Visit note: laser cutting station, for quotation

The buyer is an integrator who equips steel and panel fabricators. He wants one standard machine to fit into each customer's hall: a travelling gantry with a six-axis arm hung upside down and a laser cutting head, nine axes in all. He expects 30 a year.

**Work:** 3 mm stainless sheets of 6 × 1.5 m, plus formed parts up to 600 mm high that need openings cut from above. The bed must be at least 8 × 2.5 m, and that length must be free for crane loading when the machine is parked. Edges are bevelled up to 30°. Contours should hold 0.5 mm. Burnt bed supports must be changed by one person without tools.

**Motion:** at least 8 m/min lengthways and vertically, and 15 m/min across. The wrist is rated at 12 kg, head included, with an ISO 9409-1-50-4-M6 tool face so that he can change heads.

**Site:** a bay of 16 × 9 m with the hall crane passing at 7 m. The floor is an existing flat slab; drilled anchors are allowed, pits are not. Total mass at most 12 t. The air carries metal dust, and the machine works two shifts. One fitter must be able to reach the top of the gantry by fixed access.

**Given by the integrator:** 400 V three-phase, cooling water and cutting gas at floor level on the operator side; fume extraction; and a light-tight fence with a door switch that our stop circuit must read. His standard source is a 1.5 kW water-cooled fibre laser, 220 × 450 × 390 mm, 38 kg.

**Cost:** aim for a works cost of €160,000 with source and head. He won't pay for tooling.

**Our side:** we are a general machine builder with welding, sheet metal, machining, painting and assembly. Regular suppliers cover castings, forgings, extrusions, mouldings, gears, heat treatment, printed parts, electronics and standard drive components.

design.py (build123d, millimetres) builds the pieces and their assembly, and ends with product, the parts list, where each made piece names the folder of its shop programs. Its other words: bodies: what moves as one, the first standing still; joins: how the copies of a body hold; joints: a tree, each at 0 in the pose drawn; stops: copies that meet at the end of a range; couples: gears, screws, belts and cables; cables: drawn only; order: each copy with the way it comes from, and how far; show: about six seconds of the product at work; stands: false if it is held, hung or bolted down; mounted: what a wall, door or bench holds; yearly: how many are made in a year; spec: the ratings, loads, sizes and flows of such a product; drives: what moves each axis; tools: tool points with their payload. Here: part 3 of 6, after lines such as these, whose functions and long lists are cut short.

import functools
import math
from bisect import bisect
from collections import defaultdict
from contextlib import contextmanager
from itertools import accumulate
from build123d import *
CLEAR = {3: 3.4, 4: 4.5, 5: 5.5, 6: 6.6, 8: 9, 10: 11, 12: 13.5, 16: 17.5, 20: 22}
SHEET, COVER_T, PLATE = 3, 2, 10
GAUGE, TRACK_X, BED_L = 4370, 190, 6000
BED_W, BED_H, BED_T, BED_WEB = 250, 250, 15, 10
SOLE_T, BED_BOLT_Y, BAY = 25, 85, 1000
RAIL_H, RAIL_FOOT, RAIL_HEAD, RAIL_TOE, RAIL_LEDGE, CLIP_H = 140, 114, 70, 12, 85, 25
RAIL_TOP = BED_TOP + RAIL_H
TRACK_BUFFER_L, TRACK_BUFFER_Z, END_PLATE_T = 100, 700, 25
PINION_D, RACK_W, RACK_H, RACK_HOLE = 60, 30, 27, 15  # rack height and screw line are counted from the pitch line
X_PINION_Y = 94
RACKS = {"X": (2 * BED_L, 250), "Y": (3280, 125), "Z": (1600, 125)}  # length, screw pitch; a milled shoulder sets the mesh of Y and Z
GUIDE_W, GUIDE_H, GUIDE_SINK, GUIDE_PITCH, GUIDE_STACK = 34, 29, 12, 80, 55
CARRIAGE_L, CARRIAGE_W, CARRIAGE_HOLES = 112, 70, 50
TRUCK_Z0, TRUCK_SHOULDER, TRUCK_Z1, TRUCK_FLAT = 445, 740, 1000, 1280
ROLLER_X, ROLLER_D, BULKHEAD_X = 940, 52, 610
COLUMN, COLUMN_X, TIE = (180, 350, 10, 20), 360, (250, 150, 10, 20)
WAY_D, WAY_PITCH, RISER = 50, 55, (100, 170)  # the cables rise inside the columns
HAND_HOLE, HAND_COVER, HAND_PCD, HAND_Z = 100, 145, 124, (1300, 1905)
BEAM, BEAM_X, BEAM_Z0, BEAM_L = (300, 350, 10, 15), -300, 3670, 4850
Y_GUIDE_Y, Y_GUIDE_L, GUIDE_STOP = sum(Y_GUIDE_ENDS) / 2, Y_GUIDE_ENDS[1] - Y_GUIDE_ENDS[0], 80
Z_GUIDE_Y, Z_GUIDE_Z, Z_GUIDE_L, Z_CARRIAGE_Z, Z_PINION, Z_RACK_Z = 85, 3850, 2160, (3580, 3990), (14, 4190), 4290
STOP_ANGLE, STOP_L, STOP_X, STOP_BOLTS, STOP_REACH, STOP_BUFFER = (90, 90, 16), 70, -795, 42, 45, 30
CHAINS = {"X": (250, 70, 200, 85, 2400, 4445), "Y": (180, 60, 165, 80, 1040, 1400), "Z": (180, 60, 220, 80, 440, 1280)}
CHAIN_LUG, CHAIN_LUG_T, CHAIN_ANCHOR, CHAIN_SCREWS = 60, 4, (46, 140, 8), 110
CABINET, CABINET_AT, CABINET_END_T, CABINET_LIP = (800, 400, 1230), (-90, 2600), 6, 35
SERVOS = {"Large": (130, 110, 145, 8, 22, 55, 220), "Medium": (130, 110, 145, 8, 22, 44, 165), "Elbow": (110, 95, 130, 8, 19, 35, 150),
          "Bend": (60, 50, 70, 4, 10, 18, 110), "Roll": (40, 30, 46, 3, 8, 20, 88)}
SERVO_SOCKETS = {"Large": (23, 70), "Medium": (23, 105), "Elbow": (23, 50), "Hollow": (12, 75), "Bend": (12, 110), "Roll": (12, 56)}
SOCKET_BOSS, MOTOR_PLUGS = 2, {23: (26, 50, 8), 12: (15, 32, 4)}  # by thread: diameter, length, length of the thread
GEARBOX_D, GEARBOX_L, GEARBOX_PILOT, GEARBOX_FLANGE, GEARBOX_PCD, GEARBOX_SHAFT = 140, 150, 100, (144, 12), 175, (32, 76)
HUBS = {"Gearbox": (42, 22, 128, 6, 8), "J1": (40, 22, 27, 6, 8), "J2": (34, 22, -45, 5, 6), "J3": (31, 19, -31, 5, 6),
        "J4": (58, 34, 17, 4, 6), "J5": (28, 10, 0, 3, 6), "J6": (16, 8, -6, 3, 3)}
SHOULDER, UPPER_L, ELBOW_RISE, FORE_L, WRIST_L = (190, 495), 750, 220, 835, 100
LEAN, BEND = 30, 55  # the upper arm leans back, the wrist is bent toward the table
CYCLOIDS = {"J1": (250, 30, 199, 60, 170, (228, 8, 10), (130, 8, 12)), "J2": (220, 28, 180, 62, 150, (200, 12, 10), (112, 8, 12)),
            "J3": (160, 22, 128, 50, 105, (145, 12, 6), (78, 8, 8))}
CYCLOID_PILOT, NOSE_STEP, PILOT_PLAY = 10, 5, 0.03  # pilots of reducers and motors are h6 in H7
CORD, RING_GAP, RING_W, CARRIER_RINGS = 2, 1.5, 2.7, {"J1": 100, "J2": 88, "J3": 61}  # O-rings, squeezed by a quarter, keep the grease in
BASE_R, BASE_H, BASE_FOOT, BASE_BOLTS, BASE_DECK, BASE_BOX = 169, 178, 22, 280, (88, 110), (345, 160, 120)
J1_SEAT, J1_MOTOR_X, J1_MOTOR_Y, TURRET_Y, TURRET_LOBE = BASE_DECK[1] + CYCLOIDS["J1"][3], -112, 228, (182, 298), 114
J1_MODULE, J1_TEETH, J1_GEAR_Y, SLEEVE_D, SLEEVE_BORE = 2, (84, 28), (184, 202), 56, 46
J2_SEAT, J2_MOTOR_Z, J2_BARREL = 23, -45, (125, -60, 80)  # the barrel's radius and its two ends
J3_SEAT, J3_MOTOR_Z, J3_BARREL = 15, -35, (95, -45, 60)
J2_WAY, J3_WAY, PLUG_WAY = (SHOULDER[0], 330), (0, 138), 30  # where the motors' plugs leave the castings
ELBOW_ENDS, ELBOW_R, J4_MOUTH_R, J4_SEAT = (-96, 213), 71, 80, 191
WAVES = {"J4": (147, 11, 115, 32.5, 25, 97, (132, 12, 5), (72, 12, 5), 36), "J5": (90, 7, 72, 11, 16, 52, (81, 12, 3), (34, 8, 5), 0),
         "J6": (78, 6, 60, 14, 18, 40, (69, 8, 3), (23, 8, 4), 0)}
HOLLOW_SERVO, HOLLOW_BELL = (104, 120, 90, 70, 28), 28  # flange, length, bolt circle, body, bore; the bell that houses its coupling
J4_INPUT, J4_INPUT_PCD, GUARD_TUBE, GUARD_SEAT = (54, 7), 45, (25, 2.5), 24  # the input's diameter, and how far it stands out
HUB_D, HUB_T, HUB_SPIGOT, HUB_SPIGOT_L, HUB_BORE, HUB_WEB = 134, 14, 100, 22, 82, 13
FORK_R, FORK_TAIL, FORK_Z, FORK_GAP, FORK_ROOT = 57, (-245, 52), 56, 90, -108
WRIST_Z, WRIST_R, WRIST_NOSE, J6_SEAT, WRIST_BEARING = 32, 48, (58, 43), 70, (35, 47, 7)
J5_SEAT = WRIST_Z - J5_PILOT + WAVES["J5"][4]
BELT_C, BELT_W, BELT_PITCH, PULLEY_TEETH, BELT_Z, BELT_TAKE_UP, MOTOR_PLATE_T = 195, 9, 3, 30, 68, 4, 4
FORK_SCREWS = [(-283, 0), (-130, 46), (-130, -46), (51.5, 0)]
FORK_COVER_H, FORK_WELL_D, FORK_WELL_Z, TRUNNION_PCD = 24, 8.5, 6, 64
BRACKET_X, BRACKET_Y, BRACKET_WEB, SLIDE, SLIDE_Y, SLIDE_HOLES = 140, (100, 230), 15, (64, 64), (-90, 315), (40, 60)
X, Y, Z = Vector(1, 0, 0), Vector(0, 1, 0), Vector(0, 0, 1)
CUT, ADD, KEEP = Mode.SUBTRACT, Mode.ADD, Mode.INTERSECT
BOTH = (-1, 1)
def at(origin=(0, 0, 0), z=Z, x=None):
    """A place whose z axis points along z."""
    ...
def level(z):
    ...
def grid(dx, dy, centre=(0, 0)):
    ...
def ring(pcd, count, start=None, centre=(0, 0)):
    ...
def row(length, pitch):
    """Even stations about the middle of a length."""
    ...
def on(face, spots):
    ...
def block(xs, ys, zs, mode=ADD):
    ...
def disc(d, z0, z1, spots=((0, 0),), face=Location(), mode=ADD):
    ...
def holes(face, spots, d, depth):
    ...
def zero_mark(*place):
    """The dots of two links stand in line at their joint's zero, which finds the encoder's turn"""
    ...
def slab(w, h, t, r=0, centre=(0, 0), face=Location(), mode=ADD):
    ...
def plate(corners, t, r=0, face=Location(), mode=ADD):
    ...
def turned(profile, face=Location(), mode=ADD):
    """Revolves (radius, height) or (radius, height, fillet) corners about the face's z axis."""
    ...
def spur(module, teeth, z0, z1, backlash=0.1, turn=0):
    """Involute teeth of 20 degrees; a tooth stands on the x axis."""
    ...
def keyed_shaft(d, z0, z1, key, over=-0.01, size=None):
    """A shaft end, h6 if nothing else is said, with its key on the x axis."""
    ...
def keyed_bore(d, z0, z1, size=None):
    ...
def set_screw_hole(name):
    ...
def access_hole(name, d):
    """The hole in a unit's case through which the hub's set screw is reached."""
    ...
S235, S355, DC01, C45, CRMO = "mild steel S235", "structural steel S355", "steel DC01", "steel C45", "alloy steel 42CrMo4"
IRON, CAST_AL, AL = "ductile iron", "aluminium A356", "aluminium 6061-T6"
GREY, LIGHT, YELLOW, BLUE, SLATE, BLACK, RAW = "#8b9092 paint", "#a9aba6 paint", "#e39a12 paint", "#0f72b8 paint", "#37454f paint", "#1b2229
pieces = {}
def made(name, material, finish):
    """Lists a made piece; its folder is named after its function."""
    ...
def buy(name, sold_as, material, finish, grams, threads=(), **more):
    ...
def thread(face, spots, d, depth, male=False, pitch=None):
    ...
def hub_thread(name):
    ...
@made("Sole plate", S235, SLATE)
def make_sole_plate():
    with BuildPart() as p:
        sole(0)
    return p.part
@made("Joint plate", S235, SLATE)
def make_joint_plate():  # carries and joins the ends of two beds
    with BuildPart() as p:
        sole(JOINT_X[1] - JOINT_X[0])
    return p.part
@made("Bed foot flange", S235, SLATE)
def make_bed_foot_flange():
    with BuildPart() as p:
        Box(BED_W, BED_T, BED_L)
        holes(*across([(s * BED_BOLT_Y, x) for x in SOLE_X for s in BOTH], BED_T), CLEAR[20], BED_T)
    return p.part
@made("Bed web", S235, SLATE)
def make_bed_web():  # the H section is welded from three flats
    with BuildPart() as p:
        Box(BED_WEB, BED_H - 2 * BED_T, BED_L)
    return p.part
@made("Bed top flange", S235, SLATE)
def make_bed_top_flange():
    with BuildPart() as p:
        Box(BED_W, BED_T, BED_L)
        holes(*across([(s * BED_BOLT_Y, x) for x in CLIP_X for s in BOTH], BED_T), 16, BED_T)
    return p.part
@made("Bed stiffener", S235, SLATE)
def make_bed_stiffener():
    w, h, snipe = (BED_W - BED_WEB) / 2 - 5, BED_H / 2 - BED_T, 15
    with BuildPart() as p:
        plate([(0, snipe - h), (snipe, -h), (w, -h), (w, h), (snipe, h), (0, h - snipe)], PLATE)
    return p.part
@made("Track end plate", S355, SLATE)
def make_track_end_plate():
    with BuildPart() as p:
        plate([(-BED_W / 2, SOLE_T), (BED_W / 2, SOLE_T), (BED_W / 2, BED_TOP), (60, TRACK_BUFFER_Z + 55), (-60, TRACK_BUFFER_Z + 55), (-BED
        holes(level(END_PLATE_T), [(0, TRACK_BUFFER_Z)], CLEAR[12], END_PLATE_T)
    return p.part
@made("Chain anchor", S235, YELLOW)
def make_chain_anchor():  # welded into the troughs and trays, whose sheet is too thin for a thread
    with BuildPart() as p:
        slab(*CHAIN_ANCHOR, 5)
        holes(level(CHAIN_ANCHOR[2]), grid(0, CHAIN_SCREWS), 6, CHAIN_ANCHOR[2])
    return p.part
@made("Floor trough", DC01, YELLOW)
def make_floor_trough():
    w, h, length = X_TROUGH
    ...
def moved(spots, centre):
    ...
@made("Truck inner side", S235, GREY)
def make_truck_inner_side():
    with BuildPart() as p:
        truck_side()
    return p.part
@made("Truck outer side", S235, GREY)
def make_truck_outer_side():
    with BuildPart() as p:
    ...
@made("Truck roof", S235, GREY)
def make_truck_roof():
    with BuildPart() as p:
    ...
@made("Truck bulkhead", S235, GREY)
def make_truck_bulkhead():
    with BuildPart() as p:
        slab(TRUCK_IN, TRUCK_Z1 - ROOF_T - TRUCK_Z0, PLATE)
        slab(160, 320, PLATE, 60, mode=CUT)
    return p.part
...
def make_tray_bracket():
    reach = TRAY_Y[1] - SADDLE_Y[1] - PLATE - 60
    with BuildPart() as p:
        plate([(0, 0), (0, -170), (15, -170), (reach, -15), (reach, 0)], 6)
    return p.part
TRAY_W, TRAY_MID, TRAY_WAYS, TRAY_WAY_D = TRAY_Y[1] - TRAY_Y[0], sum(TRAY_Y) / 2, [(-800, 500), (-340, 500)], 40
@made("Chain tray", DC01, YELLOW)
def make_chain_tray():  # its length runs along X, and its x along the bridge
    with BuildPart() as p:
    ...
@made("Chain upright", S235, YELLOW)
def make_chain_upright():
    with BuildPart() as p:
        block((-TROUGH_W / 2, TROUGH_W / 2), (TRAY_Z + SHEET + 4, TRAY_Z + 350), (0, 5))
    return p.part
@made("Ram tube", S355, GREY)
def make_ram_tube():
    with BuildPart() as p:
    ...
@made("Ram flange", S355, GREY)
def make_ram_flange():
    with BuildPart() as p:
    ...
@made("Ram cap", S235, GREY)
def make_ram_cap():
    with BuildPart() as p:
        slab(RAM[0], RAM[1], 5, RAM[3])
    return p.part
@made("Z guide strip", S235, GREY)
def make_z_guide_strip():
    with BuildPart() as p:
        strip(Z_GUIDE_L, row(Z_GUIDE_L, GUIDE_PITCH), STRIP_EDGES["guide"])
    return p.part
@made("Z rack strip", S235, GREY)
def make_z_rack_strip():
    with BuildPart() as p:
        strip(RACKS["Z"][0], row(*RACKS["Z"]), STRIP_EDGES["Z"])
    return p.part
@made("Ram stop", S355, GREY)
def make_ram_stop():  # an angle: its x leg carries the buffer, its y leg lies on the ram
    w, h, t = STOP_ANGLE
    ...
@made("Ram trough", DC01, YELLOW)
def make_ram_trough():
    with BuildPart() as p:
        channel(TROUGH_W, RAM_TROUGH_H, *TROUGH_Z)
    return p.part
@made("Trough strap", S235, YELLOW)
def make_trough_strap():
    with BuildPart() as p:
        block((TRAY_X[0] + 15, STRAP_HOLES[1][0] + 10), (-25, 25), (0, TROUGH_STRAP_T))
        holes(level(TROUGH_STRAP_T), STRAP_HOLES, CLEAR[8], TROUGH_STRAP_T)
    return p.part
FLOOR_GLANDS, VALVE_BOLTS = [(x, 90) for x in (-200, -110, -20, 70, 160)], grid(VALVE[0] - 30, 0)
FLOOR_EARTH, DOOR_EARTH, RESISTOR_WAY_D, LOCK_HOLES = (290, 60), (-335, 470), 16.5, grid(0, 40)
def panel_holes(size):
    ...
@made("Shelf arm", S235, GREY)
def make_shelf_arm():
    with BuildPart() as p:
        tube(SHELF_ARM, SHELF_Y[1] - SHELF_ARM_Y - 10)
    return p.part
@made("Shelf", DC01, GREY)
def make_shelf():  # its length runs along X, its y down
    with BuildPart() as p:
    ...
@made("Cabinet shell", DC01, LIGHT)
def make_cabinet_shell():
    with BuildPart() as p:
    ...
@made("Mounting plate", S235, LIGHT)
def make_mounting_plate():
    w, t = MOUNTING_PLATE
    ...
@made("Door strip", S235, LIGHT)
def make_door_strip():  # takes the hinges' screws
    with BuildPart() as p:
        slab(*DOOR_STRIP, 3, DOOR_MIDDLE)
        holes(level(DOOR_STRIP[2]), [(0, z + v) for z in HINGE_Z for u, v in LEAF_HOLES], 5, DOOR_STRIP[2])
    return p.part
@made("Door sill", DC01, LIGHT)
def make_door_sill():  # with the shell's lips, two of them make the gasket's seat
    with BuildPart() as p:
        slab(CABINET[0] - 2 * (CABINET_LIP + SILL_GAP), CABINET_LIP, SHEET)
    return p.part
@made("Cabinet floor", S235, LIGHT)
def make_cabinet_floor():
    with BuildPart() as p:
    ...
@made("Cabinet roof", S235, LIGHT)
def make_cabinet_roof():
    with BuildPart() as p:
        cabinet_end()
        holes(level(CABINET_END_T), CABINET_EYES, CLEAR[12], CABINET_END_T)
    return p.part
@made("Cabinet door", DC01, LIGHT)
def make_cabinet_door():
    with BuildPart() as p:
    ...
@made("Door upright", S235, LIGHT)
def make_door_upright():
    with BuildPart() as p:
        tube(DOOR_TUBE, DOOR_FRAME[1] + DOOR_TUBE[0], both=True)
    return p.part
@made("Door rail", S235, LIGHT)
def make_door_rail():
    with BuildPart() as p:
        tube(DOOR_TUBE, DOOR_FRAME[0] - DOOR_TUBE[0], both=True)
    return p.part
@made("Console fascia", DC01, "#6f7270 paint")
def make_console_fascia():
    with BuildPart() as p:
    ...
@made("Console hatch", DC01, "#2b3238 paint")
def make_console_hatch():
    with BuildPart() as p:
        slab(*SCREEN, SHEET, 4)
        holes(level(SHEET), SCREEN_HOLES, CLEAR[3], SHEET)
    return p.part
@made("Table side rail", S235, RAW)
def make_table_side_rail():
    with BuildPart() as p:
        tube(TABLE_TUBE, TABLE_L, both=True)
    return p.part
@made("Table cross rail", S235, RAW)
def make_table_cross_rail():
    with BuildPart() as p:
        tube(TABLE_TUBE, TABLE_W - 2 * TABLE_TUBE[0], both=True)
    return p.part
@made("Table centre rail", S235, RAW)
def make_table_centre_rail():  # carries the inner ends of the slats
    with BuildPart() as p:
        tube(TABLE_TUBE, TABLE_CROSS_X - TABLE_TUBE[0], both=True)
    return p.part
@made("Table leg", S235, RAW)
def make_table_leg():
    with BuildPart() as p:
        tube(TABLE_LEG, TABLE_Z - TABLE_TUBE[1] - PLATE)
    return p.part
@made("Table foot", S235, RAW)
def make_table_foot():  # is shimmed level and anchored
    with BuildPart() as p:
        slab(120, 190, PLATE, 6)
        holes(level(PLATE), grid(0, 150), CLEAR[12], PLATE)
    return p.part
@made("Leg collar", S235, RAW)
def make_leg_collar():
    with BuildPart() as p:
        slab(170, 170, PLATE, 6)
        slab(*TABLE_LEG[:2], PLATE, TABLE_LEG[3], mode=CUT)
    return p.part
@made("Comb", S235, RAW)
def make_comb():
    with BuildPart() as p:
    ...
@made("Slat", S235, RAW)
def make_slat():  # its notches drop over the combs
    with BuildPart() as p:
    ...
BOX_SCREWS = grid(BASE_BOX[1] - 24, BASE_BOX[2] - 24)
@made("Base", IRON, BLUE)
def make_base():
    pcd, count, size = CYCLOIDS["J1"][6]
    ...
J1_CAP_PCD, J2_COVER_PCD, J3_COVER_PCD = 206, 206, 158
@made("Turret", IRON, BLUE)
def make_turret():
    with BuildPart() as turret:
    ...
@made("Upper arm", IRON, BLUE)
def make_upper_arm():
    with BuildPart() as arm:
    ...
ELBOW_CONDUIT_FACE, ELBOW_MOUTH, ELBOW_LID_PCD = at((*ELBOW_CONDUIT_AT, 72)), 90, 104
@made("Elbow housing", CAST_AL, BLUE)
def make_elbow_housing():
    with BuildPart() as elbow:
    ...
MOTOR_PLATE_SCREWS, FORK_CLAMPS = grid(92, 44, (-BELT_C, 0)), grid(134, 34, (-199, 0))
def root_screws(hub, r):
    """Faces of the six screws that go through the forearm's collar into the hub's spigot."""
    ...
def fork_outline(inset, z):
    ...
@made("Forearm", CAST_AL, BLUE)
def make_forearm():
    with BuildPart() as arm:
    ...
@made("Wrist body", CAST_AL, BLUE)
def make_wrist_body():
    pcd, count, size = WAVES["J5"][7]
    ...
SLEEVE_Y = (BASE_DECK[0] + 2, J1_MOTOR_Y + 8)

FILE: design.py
@made("Cable sleeve", C45, "bright steel")
def make_cable_sleeve():  # keeps the harness off the spinning centre gear, and carries the seal's lip
    r, bore, length, seat = SLEEVE_D / 2, SLEEVE_BORE / 2, SLEEVE_Y[1] - SLEEVE_Y[0], BASE_DECK[1] - SLEEVE_Y[0]
    with BuildPart() as p:
        turned([(bore + 1, 0), (r - 1, 0), (r + 0.04, 2), (r + 0.04, seat), (r + 3, seat), (r + 3, seat + 3), (r, seat + 3), (r, length - 2), (r - 1, length),
                (bore + 1, length), (bore, length - 1), (bore, 1)])
    return p.part


J1_PINION_L, J1_HUB_D = J1_MOTOR_Y - J1_GEAR_Y[0] - 8, HUBS["J1"][0]


@made("J1 pinion", "case-hardening steel 16MnCr5", "blackened steel")
def make_j1_pinion():
    d = SERVOS["Medium"][4]
    with BuildPart() as p:
        spur(J1_MODULE, J1_TEETH[1], 0, J1_GEAR_Y[1] - J1_GEAR_Y[0])
        disc(J1_HUB_D, 1, J1_PINION_L)
        keyed_bore(d, 0, J1_PINION_L)
        set_screw_hole("J1")
    return p.part


def motor_cover(flange_d, screws, size, d0, d1, length, crown, wall=3):
    """A cup on a screwed rim, narrowing to a domed end."""
    turned([(0, length), (d1 / 2, length - 4, crown), (d0 / 2, 5), (flange_d / 2, 5), (flange_d / 2, 0), (d0 / 2 - wall, 0), (d0 / 2 - wall, 5),
            (d1 / 2 - wall, length - 4 - wall, crown - wall), (0, length - wall)])
    holes(level(5), screws, CLEAR[size], 5)


@made("J1 motor cap", "PA12", "#77746e plastic")
def make_j1_motor_cap():
    with BuildPart() as p:
        motor_cover(2 * TURRET_LOBE - 2, ring(J1_CAP_PCD, 4), 5, 194, 184, 106, 60)
    return p.part


@made("J2 motor cover", "PA12", "#1d2024 plastic")
def make_j2_motor_cover():
    with BuildPart() as p:
        motor_cover(226, ring(J2_COVER_PCD, 4), 5, 194, 162, 222, 26)
        holes(at((0, 100, SERVO_SOCKETS["Large"][1] + J2_BARREL[1] - J2_MOTOR_Z), Y), [(0, 0)], PLUG_WAY, 15)  # way of the motor's plug
    return p.part


@made("J3 motor cover", "PA12", "#1d2024 plastic")
def make_j3_motor_cover():
    with BuildPart() as p:
        motor_cover(174, ring(J3_COVER_PCD, 4, 0), 4, 150, 142, 152, 22)
        holes(at((0, -80, SERVO_SOCKETS["Elbow"][1] + J3_BARREL[1] - J3_MOTOR_Z), -Y), [(0, 0)], PLUG_WAY, 15)  # way of the motor's plug
    return p.part


@made("Elbow lid", "aluminium 5052-H32", BLUE)
def make_elbow_lid():
    with BuildPart() as p:
        disc(ELBOW_LID_PCD + 12, 0, SHEET)
        holes(level(SHEET), ring(ELBOW_LID_PCD, 4), CLEAR[4], SHEET)
    return p.part


@made("Forearm hub", AL, BLUE)
def make_forearm_hub():
    r, spigot, pilot, bore, top = J4_MOUTH_R - 2, HUB_SPIGOT / 2 - 0.02, WAVES["J4"][5] / 2 + 0.02, GUARD_SEAT / 2, HUB_T + HUB_SPIGOT_L
    with BuildPart() as p:
        turned([(bore, 0), (pilot, 0), (pilot, -1), (r - 1, -1), (r, 0), (r, 3), (HUB_D / 2, HUB_T), (spigot, HUB_T), (spigot, top - 1), (spigot - 1, top),
                (HUB_BORE / 2, top), (HUB_BORE / 2, HUB_WEB), (bore, HUB_WEB)])
        holes(level(HUB_WEB), ring(*WAVES["J4"][7][:2]), CLEAR[5], HUB_WEB)
        for face in root_screws(Location(), HUB_SPIGOT / 2):
            holes(face, [(0, 0)], 6, (HUB_SPIGOT - HUB_BORE) / 2 + 1)
    return p.part


GUARD_L = WAVES["J4"][4] + WAVES["J4"][3] + HOLLOW_SERVO[1] + 4.5
J4_INPUT_SCREWS, HOLLOW_KEY = [spot for spot in ring(J4_INPUT_PCD, 6) if abs(spot[0]) > 1], (3, 1.2)


@made("Guard tube", S235, "blackened steel")
def make_guard_tube():  # turns with the forearm, and keeps the wrist's leads off the spinning rotor of J4
    r, bore, seat = GUARD_TUBE[0] / 2, GUARD_TUBE[0] / 2 - GUARD_TUBE[1], GUARD_SEAT / 2 + 0.025
    with BuildPart() as p:
        turned([(bore + 1, -GUARD_L), (r - 0.5, -GUARD_L), (r, 0.5 - GUARD_L), (r, 0), (seat, 0), (seat, HUB_WEB - 0.5), (seat - 0.5, HUB_WEB),
                (bore + 1, HUB_WEB), (bore, HUB_WEB - 2), (bore, 2 - GUARD_L)])
    return p.part


@made("J4 coupling", C45, "blackened steel")
def make_j4_coupling():  # centred and screwed on the wave generator, and keyed to the motor's shaft
    r, bore, pilot, face, top = HUBS["J4"][0] / 2, HUBS["J4"][1] / 2, J4_INPUT[0] / 2 + 0.01, J4_INPUT[1], HOLLOW_BELL - 4
    with BuildPart() as p:
        turned([(bore, face), (pilot, face), (pilot, face - 2), (r, face - 2), (r, top), (bore + 0.5, top), (bore, top - 0.5)])
        keyed_bore(2 * bore, face, top, HOLLOW_KEY)
        holes(level(top), J4_INPUT_SCREWS, CLEAR[4], top - face)
        holes(level(top), J4_INPUT_SCREWS, 7.5, top - face - 6)
        set_screw_hole("J4")
    return p.part


@made("Bend motor plate", S235, "blackened steel")
def make_bend_motor_plate():  # slots tension the belt
    flange, spigot, pcd, screw = SERVOS["Bend"][:4]
    with BuildPart() as p:
        slab(116, 66, MOTOR_PLATE_T, 10)
        holes(level(MOTOR_PLATE_T), [(0, 0)], spigot + 0.4, MOTOR_PLATE_T)
        holes(level(MOTOR_PLATE_T), ring(pcd, 4), screw, MOTOR_PLATE_T)
        with BuildSketch():
            with Locations(*moved(MOTOR_PLATE_SCREWS, (BELT_C, 0))):
                SlotCenterToCenter(2 * BELT_TAKE_UP, CLEAR[4])
        extrude(amount=MOTOR_PLATE_T, mode=CUT)
    return p.part


@made("Fork cover", "PA12", BLUE)
def make_fork_cover():
    with BuildPart() as room:
        loft([fork_outline(4, 0), fork_outline(6, FORK_COVER_H - 2.5)])
        disc(12, 0, FORK_COVER_H, FORK_SCREWS, mode=CUT)
    with BuildPart() as p:
        loft([fork_outline(0.5, 0), fork_outline(2.5, FORK_COVER_H)])
        fillet(p.edges().group_by(Axis.Z)[-1], 5)
        add(room.part, mode=CUT)
        holes(level(FORK_COVER_H), FORK_SCREWS, CLEAR[4], FORK_COVER_H)
        holes(level(FORK_COVER_H), FORK_SCREWS, FORK_WELL_D, FORK_COVER_H - FORK_WELL_Z)
        block((FORK_SCREWS[-1][0], FORK_R), (-FORK_WELL_D / 2, FORK_WELL_D / 2), (FORK_WELL_Z, FORK_COVER_H), CUT)  # the front screw's well is open to the rim
    return p.part


@made("Wrist trunnion", C45, "blackened steel")
def make_wrist_trunnion():  # hollow for the roll motor's cable
    journal, gap = WRIST_BEARING[0] / 2 + 0.005, FORK_Z - WRIST_Z
    with BuildPart() as p:
        turned([(13, 5), (36, 5), (37, 4), (37, 0), (25.98, 0), (25.98, -9), (25, -10), (19.5, -10), (19.5, -gap), (journal, -gap),
                (journal, 0.6 - gap - WRIST_BEARING[2]), (journal - 0.6, -gap - WRIST_BEARING[2]), (13, -gap - WRIST_BEARING[2])])
        holes(level(5), ring(TRUNNION_PCD, 4), CLEAR[4], 5)
    return p.part


FLANGE_T, TOOL_HOLES, TOOL_DOWEL = WRIST_L - J6_SEAT - WAVES["J6"][4], ring(50, 4), (25, 0)


@made("Tool flange", C45, "bright steel")
def make_tool_flange():  # ISO 9409-1-50-4-M6
    pilot = WAVES["J6"][5] / 2 + 0.02
    with BuildPart() as p:
        turned([(0, 0), (pilot, 0), (pilot, -1), (31, -1), (31.5, -0.5), (31.5, FLANGE_T - 0.5), (31, FLANGE_T), (16.25, FLANGE_T), (15.75, FLANGE_T - 0.5), (15.75, 4), (0, 4)])
        holes(level(4), ring(*WAVES["J6"][7][:2]), CLEAR[4], 4)
        holes(level(FLANGE_T), TOOL_HOLES + [TOOL_DOWEL], 6, FLANGE_T + 1)
        zero_mark(Location(), 180, 31.5, 4)
    return p.part


# The arm's two connectors differ in size, so that they can't be swapped: place, thread, flange, screw pitch
CONNECTORS = {"Power": ((-33, 18), 48, 57, 44), "Harness": ((35, 18), 34, 46, 36)}
BOARD, BOARD_HOLES = (96, 36, 1.6), grid(86, 0)
BOARD_AT, BOARD_STAND, ARM_EARTH = (0, -24), 10, (3.5, 8)
SUPPLY_PLUG_H, BOARD_PLUG_H = 11, 7  # the 24 V socket is a JST VH and the others are XH, so that they can't be swapped
BOARD_INLETS, BOARD_OUTLETS = [(-22, -11), (0, -11)], [(11 * (k - 2.5), 10) for k in range(6)]  # 24 V and the drives' returns; the six brakes


@made("Connector plate", DC01, BLUE)
def make_connector_plate():
    with BuildPart() as p:
        slab(BASE_BOX[1] - 4, BASE_BOX[2] - 4, SHEET, 6)
        holes(level(SHEET), BOX_SCREWS, CLEAR[5], SHEET)
        for spot, d, flange, pitch in CONNECTORS.values():
            holes(level(SHEET), [spot], d + 0.5, SHEET)
            holes(level(SHEET), grid(pitch, pitch, spot), 3, SHEET)
        holes(level(SHEET), [ARM_EARTH], CLEAR[6], SHEET)
        holes(level(SHEET), moved(BOARD_HOLES, BOARD_AT), 3, SHEET)
    return p.part


@made("Brake board", "FR4", "green plastic")
def make_brake_board():  # fuses and quenches the six holding brakes
    with BuildPart() as p:
        slab(*BOARD)
        holes(level(BOARD[2]), BOARD_HOLES, 3.2, BOARD[2])
    return p.part


# ======================================================================== head bracket
TOOL_WAY, CENTRING_STEM = Vector(math.cos(math.radians(BEND)), math.sin(math.radians(BEND))), 20


@made("Bracket flange", AL, "aluminium")
def make_bracket_flange():
    with BuildPart() as p:
        slab(84, 70, PLATE, 8)
        holes(level(PLATE), TOOL_HOLES, CLEAR[6], PLATE)
        holes(level(PLATE), [TOOL_DOWEL], 6.1, PLATE)
        holes(level(PLATE), [(0, 0)], CENTRING_STEM, PLATE)
    return p.part


@made("Centring plug", C45, "bright steel")
def make_centring_plug():  # enters the 31.5 H7 pilot of ISO 9409-1-50-4-M6
    r, stem = 15.74, CENTRING_STEM / 2 + 0.02
    with BuildPart() as p:
        turned([(0, -3.5), (r - 0.5, -3.5), (r, -3), (r, 0), (stem, 0), (stem, PLATE - 1.5), (stem - 0.5, PLATE - 1), (0, PLATE - 1)])
    return p.part


@made("Bracket web", AL, "aluminium")
def make_bracket_web():
    middle, side = TOOL_WAY * (WRIST_L + PLATE), Z.cross(TOOL_WAY)
    a, b = middle + side * 40, middle - side * 40
    with BuildPart() as p:
        plate([(a.X, a.Y), (b.X, b.Y), (BRACKET_X - PLATE, BRACKET_Y[0]), (BRACKET_X - PLATE, BRACKET_Y[1] - 10), (BRACKET_X - PLATE - 12, BRACKET_Y[1] - 10)], BRACKET_WEB)
        plate([(58, 118), (92, 96), (112, 114), (112, 192)], BRACKET_WEB, 6, mode=CUT)
    return p.part


@made("Bracket plate", AL, "aluminium")
def make_bracket_plate():
    with BuildPart() as p:
        slab(SLIDE[1], BRACKET_Y[1] - BRACKET_Y[0], PLATE, 4)
        holes(level(PLATE), grid(*SLIDE_HOLES), CLEAR[6], PLATE)
        with BuildSketch():  # a driver reaches the tool flange's screws through these
            with Locations(*[(v, ((BRACKET_X - PLATE / 2) * TOOL_WAY.Y + u) / TOOL_WAY.X - sum(BRACKET_Y) / 2) for u, v in TOOL_HOLES]):
                SlotOverall(30, 10, rotation=90)
        extrude(amount=PLATE, mode=CUT)
    return p.part


@made("Head plate", AL, "black anodised")
def make_head_plate():
    with BuildPart() as p:
        slab(110, 170, PLATE, 6)
        holes(level(PLATE), grid(40, 50), CLEAR[6], PLATE)
        holes(level(PLATE), grid(40, 50), 11, 6.5)
        holes(level(PLATE), grid(94, 110), 6, PLATE)
    return p.part

# ======================================================================== bought parts
SOCKET_HEAD = {3: (5.5, 2.5), 4: (7, 3), 5: (8.5, 4), 6: (10, 5), 8: (13, 6), 10: (16, 8), 12: (18, 10), 16: (24, 14)}  # diameter, key
HEX_HEAD = {10: (16, 6.4), 12: (18, 7.5), 16: (24, 10), 20: (30, 12.5)}  # across flats, height
BUTTON_HEAD = {3: (5.7, 1.65, 2), 4: (7.6, 2.2, 2.5), 5: (9.5, 2.75, 3), 6: (10.5, 3.3, 4)}
NUTS = {5: (8, 4.7), 6: (10, 5.2), 10: (16, 8.4), 12: (18, 10.8), 16: (24, 14.8)}  # across flats, height
STANDARDS = {"Cap screw": "ISO4762", "Hex bolt": "ISO4017", "Button screw": "ISO7380", "Set screw": "ISO4026", "Countersunk screw": "ISO10642"}


def hexagon(flats, z0, z1, mode=ADD, face=Location()):
    plate(ring(flats / math.cos(math.pi / 6), 6, 0), z1 - z0, face=face * level(z0), mode=mode)


@functools.cache
def make_screw(kind, d, length):
    tip = min(0.6, 0.12 * d)
    shank = [(0, -length), (d / 2 - tip, -length), (d / 2, tip - length), (d / 2, 0)]
    with BuildPart() as p:
        if kind == "Cap screw":
            r, key = SOCKET_HEAD[d][0] / 2, SOCKET_HEAD[d][1]
            turned([*shank, (r, 0), (r, 0.9 * d), (r - 0.1 * d, d), (0, d)])
            hexagon(key, 0.45 * d, d, CUT)
        elif kind == "Countersunk screw":
            turned([*shank[:3], (d / 2, -0.62 * d), (1.12 * d, 0), (0, 0)])
            hexagon(2 * d / 3, -0.4 * d, 0, CUT)
        elif kind == "Button screw":
            r, h, key = BUTTON_HEAD[d][0] / 2, *BUTTON_HEAD[d][1:]
            turned([*shank, (r, 0), (r, 0.15 * h), (0.8 * r, 0.65 * h), (0.45 * r, h), (0, h)])
            hexagon(key, 0.4 * h, h, CUT)
        else:
            turned([*shank, (0, 0)])
            hexagon(HEX_HEAD[d][0], 0, HEX_HEAD[d][1]) if kind == "Hex bolt" else hexagon(d / 2, -0.6 * d, 0, CUT)
    return p.part


def make_nut(d):
    with BuildPart() as p:
        hexagon(NUTS[d][0], 0, NUTS[d][1])
        disc(d, 0, NUTS[d][1], mode=CUT)
    return p.part


def make_o_ring(bore):
    with BuildPart() as p:
        Torus((bore + CORD) / 2, CORD / 2)
    return p.part


buy("Eye bolt", "lifting eye bolt DIN 580 M12", "steel", "zinc steel", 170, thread(level(0), [(0, 0)], 12, 20, True))

def make_eye_bolt():
    with BuildPart() as p:
        turned([(0, -20), (6, -20), (6, 0), (15, 0), (15, 4), (9, 10), (0, 10)])
        with Locations(at((0, 0, 27), Y)):
            Torus(21, 6)
    return p.part


DOWELS = {"Tool dowel": (6, 16), "Base dowel": (10, 24)}
for name, (d, length) in DOWELS.items():
    pieces[name] = {"bought": f"ISO2338 {d}x{length}"}


def make_dowel(name):
    r, length = DOWELS[name][0] / 2, DOWELS[name][1]
    with BuildPart() as p:
        turned([(0, 0), (r - 0.4, 0), (r + 0.005, 1), (r + 0.005, length - 1), (r - 0.4, length), (0, length)])
    return p.part


ANCHOR_H = SOLE_T + 30
buy("Floor anchor", "bonded anchor rod M16, class 8.8", "steel", "zinc steel", 90, thread(level(ANCHOR_H), [(0, 0)], 16, ANCHOR_H, True))


def make_floor_anchor():  # drawn from the floor up
    with BuildPart() as p:
        turned([(0, 0), (8, 0), (8, ANCHOR_H - 1), (7, ANCHOR_H), (0, ANCHOR_H)])
    return p.part


def make_buffer(name):
    d, length, stud, reach = BUFFERS[name][:4]
    with BuildPart() as p:
        turned([(0, -reach), (stud / 2, -reach), (stud / 2, 0), (d / 2, 0), (d / 2 - 3, length, 6), (0, length)])
    return p.part


BUFFERS = {"Track buffer": (100, TRACK_BUFFER_L, 12, 37, 900), "Ram buffer": (50, STOP_BUFFER, 10, 28, 130)}  # diameter, length, stud, its length, grams
for name, (d, length, stud, reach, grams) in BUFFERS.items():
    buy(name, f"rubber buffer {d} x {length}, stud M{stud} x {reach}", "rubber", "black rubber", grams, thread(level(0), [(0, 0)], stud, reach, True))
buy("Guide stop", "end stop with polyurethane pad for size 35 profile rail", "steel", "black plastic", 900)


def make_guide_stop():
    with BuildPart() as p:
        slab(GUIDE_STOP, GUIDE_W, 40, 4)
        counterbored(GUIDE_STOP_SCREWS, 40, 40 - GUIDE_H + GUIDE_SINK)
    return p.part


def counterbored(spots, top, sink):
    holes(level(top), spots, CLEAR[8], top)
    holes(level(top), spots, 14, sink)


# ---- running rails, racks and guides
buy("Running rail", "machined gantry rail 43 kg/m with rack ledge, six lengths of 2 m", "steel", "#2a2e30 steel", 576000,
    thread(level(RAIL_LEDGE), [(x, X_PINION_Y - PINION_D / 2 - RACK_HOLE) for x in row(*RACKS["X"])], 8, 12))
buy("Rail clip", "forged rail clip for M16, with two M10 screws that align the rail", "steel", "black steel", 600)


def make_running_rail():  # its six lengths are drawn as one
    foot, head, web = RAIL_FOOT / 2, RAIL_HEAD / 2, 8
    flank = [(foot, 0), (foot, RAIL_TOE), (40, RAIL_TOE), (web, 28), (web, 94), (head, 104), (head, RAIL_H - 2), (head - 2, RAIL_H)]
    with BuildPart() as p:
        plate(flank + [(-y, z) for y, z in flank[::-1]], 2 * BED_L, face=at((-BED_L, 0, 0), X))
        block((-BED_L, BED_L), (0, 61), (RAIL_LEDGE - 12, RAIL_LEDGE))
        holes(level(RAIL_LEDGE), [(x, X_PINION_Y - PINION_D / 2 - RACK_HOLE) for x in row(*RACKS["X"])], 8, 12)
    return p.part


def make_rail_clip():  # its toe points to -y; its screws, which set the gauge within 4 either way, are drawn as one with it
    foot, head = RAIL_FOOT / 2 - BED_BOLT_Y, BED_W / 2 - BED_BOLT_Y + 2
    with BuildPart() as p:
        plate([(foot + 4, 0), (25, 0), (25, 18), (18, CLIP_H), (foot - 6, CLIP_H), (foot - 13, 18), (foot - 13, RAIL_TOE), (foot + 4, RAIL_TOE)], 60, face=at((-30, 0, 0), X))
        for screw in on(at((0, 0, 7), Y), grid(38, 0)):
            disc(10, foot, head, face=screw)
            hexagon(HEX_HEAD[10][0], head, head + HEX_HEAD[10][1], face=screw)
        holes(level(CLIP_H), [(0, 0)], CLEAR[16], CLIP_H)
    return p.part


for axis, (length, pitch) in RACKS.items():
    buy(f"{axis} rack", f"rack set module 3, hardened and ground, {length} long, pinion of 20 teeth", "steel", "#33373a steel", round(6.2 * length))
    buy(f"{axis} pinion", pieces[f"{axis} rack"]["bought"], "steel", "bright steel", 450)


def make_rack(axis):  # drawn to its pitch line, and its lengths as one
    length = RACKS[axis][0]
    with BuildPart() as p:
        block((-length / 2, length / 2), (0, RACK_H), (0, RACK_W))
        counterbored([(x, RACK_HOLE) for x in row(*RACKS[axis])], RACK_W, 9)
    return p.part


def make_pinion():  # keyed, and 0.02 tight on its shaft; drawn to its pitch circle
    with BuildPart() as p:
        disc(PINION_D - 0.4, 0, RACK_W - 2)
        chamfer(p.edges().filter_by(GeomType.CIRCLE), 1)
        keyed_bore(GEARBOX_SHAFT[0], 0, RACK_W)
    return p.part


END_WASHER_T = 3
buy("Shaft end washer", "large washer 13 x 37 x 3, hardened", "steel", "black steel", 22)


def make_shaft_end_washer():
    with BuildPart() as p:
        disc(37, 0, END_WASHER_T)
        holes(level(END_WASHER_T), [(0, 0)], 13, END_WASHER_T)
    return p.part


for axis, length in (("Y", Y_GUIDE_L), ("Z", Z_GUIDE_L)):
    sold_as = f"profile rail and carriage 35, standard, {length:.0f} long, 49.5 kN"
    buy(f"{axis} guide rail", sold_as, "bearing steel", "ground steel", round(6.3 * length))
    buy(f"{axis} carriage", sold_as, "bearing steel", "ground steel", 1450, thread(level(GUIDE_STACK), CARRIAGE_SPOTS, 8, 12))


def guide_section(length, play, mode):
    w, waist = GUIDE_W / 2 + play, 12.5 + play
    flank = [(w, -play), (w, 13), (waist, 17), (waist, 20), (w, 23), (w, GUIDE_H - 1.5 + play), (w - 1.5, GUIDE_H + play)]
    plate(flank + [(-y, z) for y, z in flank[::-1]], length, face=at((-length / 2, 0, 0), X), mode=mode)


def make_guide_rail(length):
    with BuildPart() as p:
        guide_section(length, 0, ADD)
        counterbored([(x, 0) for x in row(length, GUIDE_PITCH)], GUIDE_H, GUIDE_SINK)
    return p.part


def make_carriage():
    with BuildPart() as p:
        slab(80, CARRIAGE_W, GUIDE_STACK - 7.5, face=level(7.5))
        slab(CARRIAGE_L, CARRIAGE_W - 2, GUIDE_STACK - 10, face=level(7.5))
        guide_section(CARRIAGE_L, 0.15, CUT)
        holes(level(GUIDE_STACK), CARRIAGE_SPOTS, 8, 12)
    return p.part


buy("Side roller", "stud cam follower 52 on an eccentric spacer, M20", "bearing steel", "bright steel", 650, thread(level(24), [(0, 0)], 20, 24, True))


def make_side_roller():
    top = RAIL_TOP - 2 - TRUCK_Z0
    with BuildPart() as p:
        turned([(0, 24), (10, 24), (10, 0), (17, 0), (17, top), (ROLLER_D / 2, top, 1), (ROLLER_D / 2, top - 21, 1), (0, top - 21)])
        hexagon(12, top - 21, top - 13, CUT)
    return p.part


# ---- bearings and seals
for name, sold_as, grams in (("Wheel bearing", "deep groove ball bearing 6210-2RS, 50 x 90 x 20", 460), ("Wrist bearing", "deep groove ball bearing 6807-2RS, 35 x 47 x 7", 30)):
    buy(f"{name} inner ring", sold_as, "bearing steel", "bright steel", 0.4 * grams)
    buy(f"{name} outer ring", sold_as, "bearing steel", "bright steel", 0.6 * grams)


def make_bearing_ring(size, outer):
    bore, rim, width = size[0] / 2, size[1] / 2, size[2]
    race, groove = bore + 0.4 * (rim - bore), 0.2 * (rim - bore)
    track = [(race, 0), (race, 0.25 * width), (race - groove, 0.5 * width), (race, 0.75 * width), (race, width)]
    with BuildPart() as p:
        turned([(r + 0.05, z) for r, z in track] + [(rim, width), (rim, 0)] if outer else track + [(bore, width), (bore, 0)])
    return p.part


buy("Sleeve seal", "radial shaft seal 56 x 72 x 8, NBR", "rubber NBR", "black rubber", 22)


def make_sleeve_seal():
    lip, rim = SLEEVE_D / 2, SLEEVE_D / 2 + 8.12
    with BuildPart() as p:
        turned([(rim, 0), (rim, 8), (lip + 2, 8), (lip - 0.4, 2), (lip + 1, 0.5), (lip + 3, 2), (lip + 3, 6), (rim - 2, 6), (rim - 2, 0)])
    return p.part


# ---- servo motors, each with a spring brake and a multi-turn encoder; those of 130 flange run to 3500 rpm, of 110 to 4500, the others to 6000
SERVO_DATA = {"Large": ("400 V, 3 kW, 14.3 N m, 130 flange", 14500), "Medium": ("400 V, 2 kW, 9.6 N m, 130 flange", 10000),
              "Elbow": ("230 V, 1.5 kW, 4.8 N m, 110 flange", 6500), "Bend": ("230 V, 200 W, 0.64 N m, 60 flange", 1350),
              "Roll": ("230 V, 150 W, 0.48 N m, 40 flange", 650), "Hollow": ("230 V, 400 W, 1.27 N m, hollow shaft", 1800)}
SERVO_PARTS = {"stator": ("black paint", 0.55), "rotor": ("bright steel", 0.25), "brake": ("black steel", 0.16), "encoder": ("black plastic", 0.04)}


def servo_form(size):
    """Body diameter, length, flange thickness, shaft inside, and the bore for cables."""
    if size == "Hollow":
        return HOLLOW_SERVO[3], HOLLOW_SERVO[1], HOLLOW_BELL, HUBS["J4"][1] + 2, HOLLOW_SERVO[4]
    flange, spigot, pcd, screw, shaft, reach, length = SERVOS[size]
    return min(flange, pcd - SOCKET_HEAD[screw][0] - 1), length, 10 if flange > 100 else 5, shaft + 2, 0


def servo_socket(size):
    """The socket's mouth; an angled plug points along its x."""
    z = SERVO_SOCKETS[size][1]
    return level(z + SOCKET_BOSS) if size == "Bend" else at((0, servo_form(size)[0] / 2 + SOCKET_BOSS, z), Y, Z if size == "Hollow" else -Z)


SOCKET_ON = {size: "encoder" if size == "Bend" else "stator" for size in SERVO_DATA}
for size, (rating, grams) in SERVO_DATA.items():
    d = SERVO_SOCKETS[size][0]
    for part, (finish, share) in SERVO_PARTS.items():
        buy(f"{size} servo {part}", f"AC servo motor {rating}, with spring brake and absolute encoder", "steel", finish, round(share * grams),
            thread(servo_socket(size), [(0, 0)], d, MOTOR_PLUGS[d][2] + 0.5, pitch=1) if part == SOCKET_ON[size] else ())


def make_servo(size, part):
    d, length, t, shaft, bore = servo_form(size)
    brake, encoder, socket = round(0.73 * length), round(0.86 * length), SERVO_SOCKETS[size][0]
    with BuildPart() as p:
        if part == "rotor":
            disc(shaft, t - 3 if bore else 0, length - 5)
            disc(0.55 * d, t + 6, brake - 6)
            disc(0.7 * d, brake + 4, brake + 7)
            disc(0.55 * d, encoder + 4, encoder + 5)
            if bore:
                keyed_shaft(HUBS["J4"][1], J4_INPUT[1] + 2, t - 3, (J4_INPUT[1] + 3, t - 5), size=HOLLOW_KEY)
                disc(bore, 0, length, mode=CUT)
            else:
                reach = SERVOS[size][5]
                keyed_shaft(SERVOS[size][4], -reach, 0, (1 - reach, -0.35 * reach))
        elif part == "stator":
            if bore:
                disc(HOLLOW_SERVO[0], 0, t)
                holes(level(t), ring(HOLLOW_SERVO[2], 4), CLEAR[4], t)
            else:
                flange, spigot, pcd, screw = SERVOS[size][:4]
                r, reach = (spigot - PILOT_PLAY) / 2, 6 if flange > 100 else 2
                slab(flange, flange, t)
                disc(pcd + 1.7 * screw + 0.5, 0, t, mode=KEEP)
                turned([(0, -reach), (r - 0.5, -reach), (r, 0.5 - reach), (r, 0), (0, 0)])
                holes(level(t), ring(pcd, 4), CLEAR[screw], t)
            disc(d, t, brake)
            disc(0.55 * d + 1, t + 5.7, brake - 5.7, mode=CUT)
            disc(shaft + 0.1, -t, brake, mode=CUT)
            if bore:
                disc(HUBS["J4"][0] + 2, 0, t - 3, mode=CUT)
                access_hole("J4", HOLLOW_SERVO[0])
        elif part == "brake":
            disc(d - 1, brake, encoder)
            disc(0.7 * d + 1, brake + 3.7, brake + 7.3, mode=CUT)
            disc(shaft + 0.6, brake, encoder, mode=CUT)
        else:
            turned([(0, encoder), (0.38 * d, encoder), (0.38 * d, length, 2), (0, length)])
            disc(0.62 * d, encoder, length - 3, mode=CUT)
            if bore:
                disc(bore + 2, 0, length, mode=CUT)
        if part == SOCKET_ON[size]:
            disc(socket + 4, -SOCKET_BOSS - 2.5, 0, face=servo_socket(size))
            holes(servo_socket(size), [(0, 0)], socket, MOTOR_PLUGS[socket][2] + 0.5)
    return p.part


PLUG_KINDS = {(23, False): "Motor plug", (23, True): "Angled motor plug", (12, False): "Small motor plug", (12, True): "Small angled motor plug"}
for (d, angled), name in PLUG_KINDS.items():
    buy(name, f"{'angled' if angled else 'straight'} hybrid plug M{d}, keyed, 630 V, {30 if d > 20 else 12} A", "zinc", "nickel", 110 if d > 20 else 25,
        thread(level(0), [(0, 0)], d, MOTOR_PLUGS[d][2], True, 1))


def plug_tail(d, angled):
    body, length, reach = MOTOR_PLUGS[d]
    return at((length, 0, body / 2 - 1), X) if angled else level(length)


def make_motor_plug(d, angled):  # its union nut is drawn as one with it
    body, length, reach = MOTOR_PLUGS[d]
    with BuildPart() as p:
        turned([(0, -reach), (d / 2, -reach), (d / 2, 0), (body / 2, 0), (body / 2, body - 2, 2), (0, body - 2)])
        turned([(0, -length), (body / 2 - 1.5, -length), (body / 2 - 1.5, -8), (body / 3, 0), (0, 0)], plug_tail(d, angled))
    return p.part


# ---- planetary gearboxes of the linear axes
GEARBOX_SCREWS, GEARBOX_MOTOR, SHAFT_END = ring(GEARBOX_PCD, 4), ring(SERVOS["Large"][2], 4), at((0, 0, 0.5 - GEARBOX_SHAFT[1]), -Z)
for ratio in (20, 40):
    sold_as = f"planetary gearbox, frame 140, {ratio} to 1, 320 N m, 512 N m peak, 640 N m in an emergency stop"
    buy(f"Gearbox {ratio} case", sold_as, "steel", "black paint", 10500, thread(level(GEARBOX_L), GEARBOX_MOTOR, 8, 14))
    buy(f"Gearbox {ratio} output", sold_as, "steel", "bright steel", 3500, thread(SHAFT_END, [(0, 0)], 12, 28))
    buy(f"Gearbox {ratio} input", sold_as, "steel", "bright steel", 700, hub_thread("Gearbox"))


def make_gearbox(part):
    shaft, reach = GEARBOX_SHAFT
    with BuildPart() as p:
        if part == "case":
            turned([(0, -8), (GEARBOX_PILOT / 2 - 1, -8), (GEARBOX_PILOT / 2 - 0.02, -7), (GEARBOX_PILOT / 2 - 0.02, 0), (GEARBOX_D / 2, 0), (GEARBOX_D / 2, 110), (0, 110)])
            slab(130, 130, GEARBOX_L - 110, 28, face=level(110))
            slab(GEARBOX_FLANGE[0], *GEARBOX_FLANGE, 10)  # its screws are reached from the motor's side
            disc(40.1, -8, 30, mode=CUT)
            disc(100.6, 24.7, 80.3, mode=CUT)
            disc(HUBS["Gearbox"][0] + 0.6, 80, GEARBOX_L, mode=CUT)
            access_hole("Gearbox", 130)
            holes(level(GEARBOX_L), [(0, 0)], SERVOS["Large"][1], 7)
            holes(level(GEARBOX_FLANGE[1]), GEARBOX_SCREWS, CLEAR[10], GEARBOX_FLANGE[1])
            holes(level(GEARBOX_L), GEARBOX_MOTOR, 8, 14)
        elif part == "output":
            keyed_shaft(shaft, SHAFT_END.position.Z, 0, (1 - reach, RACK_W - 3 - reach), 0.02)
            disc(40, RACK_W - 2 - reach, 25)
            holes(SHAFT_END, [(0, 0)], 12, 28)
            disc(100, 25, 50)
            disc(36, 50, 80, ring(62, 3))  # the planets
        else:
            disc(HUBS["Gearbox"][0], 82, GEARBOX_L - 8)
            disc(25.4, 52, 82)  # the sun
            keyed_bore(SERVOS["Large"][4], GEARBOX_L - 57, GEARBOX_L)
            set_screw_hole("Gearbox")
    return p.part


# ---- cycloidal reducers of the first three joints; z runs from the case's seat to the output
CYCLOID_DATA = {"J1": ("hollow, 36.75 to 1, 980 N m", 19500), "J2": ("101 to 1, 1225 N m", 14000), "J3": ("105 to 1, 412 N m", 6300)}
for joint, (rating, grams) in CYCLOID_DATA.items():
    sold_as, (pcd, count, screw) = f"two-stage cycloidal reducer with main bearings and seal, {rating}", CYCLOIDS[joint][6]
    buy(f"{joint} reducer case", sold_as, "steel", "black steel", round(0.4 * grams))
    buy(f"{joint} reducer carrier", sold_as, "steel", "bright steel", round(0.54 * grams), thread(level(CYCLOIDS[joint][3]), ring(pcd, count), screw, 1.6 * screw))
    buy(f"{joint} reducer input gear", sold_as, "steel", "bright steel", {"J1": 2600, "J2": 240, "J3": 120}[joint], () if joint == "J1" else hub_thread(joint))

def make_cycloid(joint, part):
    flange, t, pilot, length, output, (case_pcd, case_count, case_screw), (pcd, count, screw) = CYCLOIDS[joint]
    r, sun = output / 2, {"J1": 72, "J2": 22, "J3": 18}[joint]
    planet = r - 2 - sun / 2
    with BuildPart() as p:
        if part == "case":
            turned([(r + 0.1, -CYCLOID_PILOT), (pilot / 2 - 1, -CYCLOID_PILOT), (pilot / 2 - PILOT_PLAY / 2, 1 - CYCLOID_PILOT), (pilot / 2 - PILOT_PLAY / 2, 0), (flange / 2, 0), (flange / 2, t),
                    (pilot / 2, t), (pilot / 2, length - NOSE_STEP), (r + 0.1, length - NOSE_STEP), (r + 0.1, 26), (r - 4, 26), (r - 4, 14), (r + 0.1, 14)])
            holes(level(t), ring(case_pcd, case_count), CLEAR[case_screw], t)
        elif part == "carrier":
            turned([(sun / 2 + 1, 6), (r - 0.02, 6), (r - 0.02, 13.9), (r - 4.1, 13.9), (r - 4.1, 26.1), (r - 0.02, 26.1), (r - 0.02, length - 4),
                    (r - PILOT_PLAY / 2, length - 4), (r - PILOT_PLAY / 2, length - 0.6), (r - 0.6, length), (sun / 2 + 1, length)])
            if joint == "J1":  # the race of the centre gear's bearing
                disc(sun + 8.2, 13.9, 18.1, mode=CUT)
            disc(planet, -6, 3, ring(sun + planet, 3))  # the three spur gears on their crankshafts
            disc(planet / 3, -8, 6, ring(sun + planet, 3))
            holes(level(length), ring(pcd, count), screw, 1.6 * screw)
            groove = CARRIER_RINGS[joint] / 2
            turned([(groove, length - RING_GAP), (groove + RING_W, length - RING_GAP), (groove + RING_W, length), (groove, length)], mode=CUT)
        elif joint == "J1":
            spur(J1_MODULE, J1_TEETH[0], J1_SEAT - J1_GEAR_Y[1], J1_SEAT - J1_GEAR_Y[0], turn=180 / J1_TEETH[0])
            disc(sun - 0.4, J1_SEAT - J1_GEAR_Y[0], 20)
            disc(sun + 8, 14, 18)
            disc(SLEEVE_D + 4, -50, 20, mode=CUT)
        else:
            servo, seat = (SERVOS["Large"], J2_MOTOR_Z - J2_SEAT) if joint == "J2" else (SERVOS["Elbow"], J3_MOTOR_Z - J3_SEAT)
            disc(HUBS[joint][0], seat + 8, -9)
            disc(sun - 0.4, -9, 4)
            keyed_bore(servo[4], seat, seat + servo[5] + 1)
            set_screw_hole(joint)
    return p.part


# ---- strain wave units of the wrist, each on its own crossed roller bearing; that of J4 bears a tilting moment of 580 N m
WAVE_DATA = {"J4": ("hollow unit 32, 50 to 1, 76 N m, bore 36", 4400), "J5": ("flat unit 20, 100 to 1, 40 N m", 650), "J6": ("unit 17, 50 to 1, 16 N m", 560)}
WAVE_MOTOR = {"J4": (ring(HOLLOW_SERVO[2], 4), 4), "J6": (ring(SERVOS["Roll"][2], 4), 3)}
J4_INPUT_FACE = at((0, 0, -WAVES["J4"][3] - J4_INPUT[1]), -Z)
for joint, (rating, grams) in WAVE_DATA.items():
    sold_as, (pcd, count, screw) = f"strain wave reducer, {rating}", WAVES[joint][7]
    buy(f"{joint} reducer housing", sold_as, "alloy steel", "grey steel", round(0.68 * grams),
        thread(at((0, 0, -WAVES[joint][3]), -Z), *WAVE_MOTOR[joint], 8) if joint in WAVE_MOTOR else ())
    buy(f"{joint} reducer output", sold_as, "bearing steel", "bright steel", round(0.22 * grams), thread(level(WAVES[joint][4]), ring(pcd, count), screw, 8))
    buy(f"{joint} wave generator", sold_as, "alloy steel", "bright steel", {"J4": 400, "J5": 25, "J6": 20}[joint],
        {"J4": thread(J4_INPUT_FACE, ring(J4_INPUT_PCD, 6), 4, 4.5), "J6": hub_thread("J6")}.get(joint, ()))


def make_wave(joint, part):
    flange, t, body, depth, face, output, (case_pcd, case_count, case_screw), (pcd, count, screw), bore = WAVES[joint]
    start, shaft = face - 10 if bore == 0 else 2.3, {"J4": 44, "J5": 12, "J6": HUBS["J6"][0]}[joint]
    with BuildPart() as p:
        if part == "housing":
            disc(body - PILOT_PLAY, -depth, face - 3)
            chamfer(p.edges().filter_by(GeomType.CIRCLE), 1)
            top = 0 if joint == "J5" else t
            disc(flange, top - t, top)
            holes(level(top), ring(case_pcd, case_count), CLEAR[case_screw], t)
            disc(output + 0.1, start - 0.3, face, mode=CUT)
            disc(shaft + 0.1, -depth, face, mode=CUT)
            if joint in WAVE_MOTOR:
                holes(at((0, 0, -depth), -Z), *WAVE_MOTOR[joint], 8)
            if joint == "J6":
                disc(SERVOS["Roll"][1], -depth, 2.5 - depth, mode=CUT)
                access_hole(joint, body)
        elif part == "output":
            disc(output - 0.02, start, face)
            chamfer(p.edges().filter_by(GeomType.CIRCLE), 0.5)
            holes(level(face), ring(pcd, count), screw, 8)
            if bore:
                disc(shaft + 0.6, 0, face, mode=CUT)
        elif joint == "J4":
            disc(shaft, -depth - 1, face - 1)
            disc(J4_INPUT[0], -depth - J4_INPUT[1], -depth - 0.4)
            disc(bore, -depth - J4_INPUT[1], face, mode=CUT)
            holes(J4_INPUT_FACE, ring(J4_INPUT_PCD, 6), 4, 4.5)
        elif joint == "J5":
            disc(shaft, -depth - 3, start - 0.5)
            end = J5_SEAT - BELT_Z - BELT_W / 2 - 2
            keyed_shaft(SERVOS["Bend"][4], end, -depth - 3, (end + 1, end + 11))
        else:
            disc(shaft, 3 - depth, start - 0.5)
            keyed_bore(SERVOS["Roll"][4], -depth, SERVOS["Roll"][5] + 0.5 - depth)
            set_screw_hole(joint)
    return p.part


# ---- belt of the wrist's bend
PULLEY_R = PULLEY_TEETH * BELT_PITCH / (2 * math.pi)
buy("Timing pulley", "timing pulley HTD 3M, 30 teeth, 9 mm belt, bore 10, keyway and set screw", "aluminium 6061", "aluminium", 20, hub_thread("J5"))
buy("Timing belt", "timing belt round-tooth 3 mm, 9 wide, endless, 480 long, 160 teeth", "rubber", "black rubber", 10, flexible=True)


def make_timing_pulley():  # the belt's middle lies on z = 0
    land, half = PULLEY_R - 0.4, BELT_W / 2 + 0.6
    groove = [(-1.15, land), (-0.6, land - 1.3), (0.6, land - 1.3), (1.15, land)]
    with BuildPart() as p:
        turns = [math.pi / 2 + (k + 0.5) * BELT_PITCH / PULLEY_R for k in range(PULLEY_TEETH)]
        plate([(r * math.cos(a + u / PULLEY_R), r * math.sin(a + u / PULLEY_R)) for a in turns for u, r in groove], 2 * half, face=level(-half))
        for s in BOTH:
            disc(32, s * half, s * (half + 0.9))
        keyed_bore(SERVOS["Bend"][4], -10, 10)
        set_screw_hole("J5")
    return p.part


def make_timing_belt():
    def point(s, h):
        """s along the loop from the top of the reducer's pulley, h outside the pitch line"""
        lap, s = divmod(s, BELT_C + math.pi * PULLEY_R)
        turn = max(s - BELT_C, 0) / PULLEY_R
        x, y = -min(s, BELT_C) - (PULLEY_R + h) * math.sin(turn), (PULLEY_R + h) * math.cos(turn)
        return (-BELT_C - x, -y) if lap else (x, y)
    tooth = [(-1.05, -0.38), (-0.5, -1.5), (0.5, -1.5), (1.05, -0.38)]
    with BuildPart() as p:
        with BuildSketch():
            with Locations((-BELT_C / 2, 0)):
                SlotCenterToCenter(BELT_C, 2 * PULLEY_R + 1.6)
            Polygon(*[point((k + 0.5) * BELT_PITCH + u, h) for k in range(2 * BELT_C // BELT_PITCH + PULLEY_TEETH) for u, h in tooth], align=None, mode=CUT)
        extrude(amount=BELT_W / 2, both=True)
    return p.part


# ---- cable chains: the run that lies in its trough, and the bend with the carried run; x runs from the bend
for axis, (width, height, radius, pitch, carried, lying) in CHAINS.items():
    sold_as = f"cable chain {width} x {height}, bend radius {radius}, with end brackets"
    buy(f"{axis} chain lying run", sold_as, "PA6-GF30", "black plastic", round(0.014 * width * lying))
    buy(f"{axis} chain carried run", sold_as, "PA6-GF30", "black plastic", round(0.014 * width * (carried + math.pi * radius)))


def make_chain(axis, carried):  # the links are drawn as one
    width, height, radius, pitch, top, bottom = CHAINS[axis]
    length, z, outer = (top, 2 * radius, width / 2 - 2) if carried else (bottom, 0, width / 2 - 13)
    half, count, turns = height / 2 - carried, round(length / pitch), round(math.pi * radius / pitch)
    pins = [Pos(length * (1 - k / count), z) for k in range(count + 1)]
    if carried:
        pins += [Pos(0, radius) * Rot(0, 0, 180 * (k + 1) / turns) * Pos(0, radius) for k in range(turns)]
    notch = [(4, half), (0, half - 12), (-4, half)]
    edge = lambda s: [tuple((pin * Pos(u, s * v)).position)[:2] for pin in pins for u, v in (notch if pin not in (pins[0], pins[-1]) else [(0, half)])]
    with BuildSketch(Plane.XZ) as cheek:
        Polygon(*edge(1), *edge(-1)[::-1], align=None)
    with BuildSketch(Plane.XZ) as caps:  # of the links' pins
        with Locations(*[pin * Pos(-pitch / 2, 0) for pin in pins[:-1]]):
            Circle(8)
    with BuildSketch(Plane.XZ) as bars:
        with Locations(*[pin * Pos(-24, s * (half - 6)) for pin in pins[:-1] for s in BOTH if not carried or pin.position.Y > 1.6 * height]):
            Rectangle(30, 7)
    lug = 1 if carried and axis == "Z" else -1
    with BuildPart() as p:
        face = z + lug * (height / 2 - CHAIN_ANCHOR[2])
        block((length - 4, length + CHAIN_LUG), (-outer + 1, outer - 1), (face, face - lug * CHAIN_LUG_T))
        disc(CLEAR[6], face - 6, face + 6, grid(0, CHAIN_SCREWS, (length + CHAIN_LUG / 2, 0)), mode=CUT)
        add([extrude(Pos(0, s * outer) * cheek.sketch, 8, dir=-s * Y, mode=Mode.PRIVATE) for s in BOTH]
            + [extrude(Pos(0, s * (outer + 1.5)) * caps.sketch, 3, dir=-s * Y, mode=Mode.PRIVATE) for s in BOTH]
            + [extrude(Pos(0, 4 - outer) * bars.sketch, 2 * outer - 8, dir=Y, mode=Mode.PRIVATE)])
    return p.part


# ---- cabinet, source and console
PANEL_DATA = {"Large servo drive": ("servo drive 400 V, 3 kW, 11 A, with brake output and safe torque off", 3000),
              "Small servo drive": ("servo drive 230 V, 1.5 kW, 7.6 A, with brake output and safe torque off", 1400),
              "Motion controller": ("twelve-axis motion controller with I/O and height control, 24 V 40 W", 2200),
              "Power supply": ("power supply 400 V to 24 V, 20 A", 1500), "Fuse block": ("electronic fuse block 24 V, eight channels of 1 to 6 A", 250),
              "Safety relay": ("safety relay 24 V, two two-channel inputs, two resets in sequence, three instant and six delayed contacts of 6 A", 550),
              "Contactor": ("contactor 400 V, 50 A, 24 V coil", 900), "Circuit breaker": ("three-pole circuit breaker 400 V, 40 A", 900),
              "Branch breaker": ("three-pole circuit breaker 400 V, 16 A", 400),
              "Terminal rail": ("rail of 36 terminal blocks, 800 V 41 A, with earth bar", 700), "Signal rail": ("rail of 48 signal terminals, with shield bar", 500)}
for name, (sold_as, grams) in PANEL_DATA.items():
    buy(name, sold_as, "ABS V0", "#44494d plastic" if "drive" in name else "#b8bab6 plastic", grams)
buy("Braking resistor", "braking resistor 40 ohm, 1 kW, in a sealed aluminium case", "aluminium", "aluminium", 1600)


def make_panel_unit(size):
    w, h, depth = size
    with BuildPart() as p:
        slab(w, h + 32, 2, 3)
        slab(w, h, depth - 12, 2)
        for s in BOTH:  # the terminal strips
            slab(w - 14, h / 5, depth, centre=(0, s * h / 3))
        holes(level(2), panel_holes(size), CLEAR[5], 2)
    return p.part


GROMMETS = {"Cabinet grommet": (WAY_D, CABINET_END_T), "Column grommet": (HAND_HOLE, COLUMN[2]), "Beam grommet": (WAY_D, BEAM[2]), "Tray grommet": (TRAY_WAY_D, SHEET),
            "Wall grommet": (RESISTOR_WAY_D, SHEET)}
for name, (d, wall) in GROMMETS.items():  # the membrane that closes round the cables is not drawn
    buy(name, f"split cable grommet with sealing membrane, for a {d} hole in a wall of {wall}", "rubber EPDM", "black rubber", round(0.012 * d * (wall + 8)))


def make_grommet(name):
    r, wall = GROMMETS[name][0] / 2, GROMMETS[name][1]
    with BuildPart() as p:
        turned([(r - 2, -wall - 2), (r - 0.5, -wall - 2), (r + 0.9, -wall), (r + 0.5, -wall), (r + 0.5, 0), (1.08 * r + 0.3, 0), (1.08 * r + 0.3, 3), (r - 2, 3)])
    return p.part


buy("Earth lug", "bare ring terminal 10 mm2, M6", "copper, tinned", "tin", 3.6)
LUG_WIRE = at((20.5, 0, 3.4), X)


def make_earth_lug():
    with BuildPart() as p:
        slab(19, 11, 2, 5, (4, 0))
        disc(6.8, -9, 0, face=LUG_WIRE)
        holes(LUG_WIRE, [(0, 0)], 4.8, 7)
        holes(level(2), [(0, 0)], 6.4, 2)
    return p.part


buy("Gas valve", "proportional valve for cutting gas, 0 to 25 bar, closed at rest, 24 V 15 W", "brass", "aluminium", 1500, thread(level(0), VALVE_BOLTS, 6, 11))
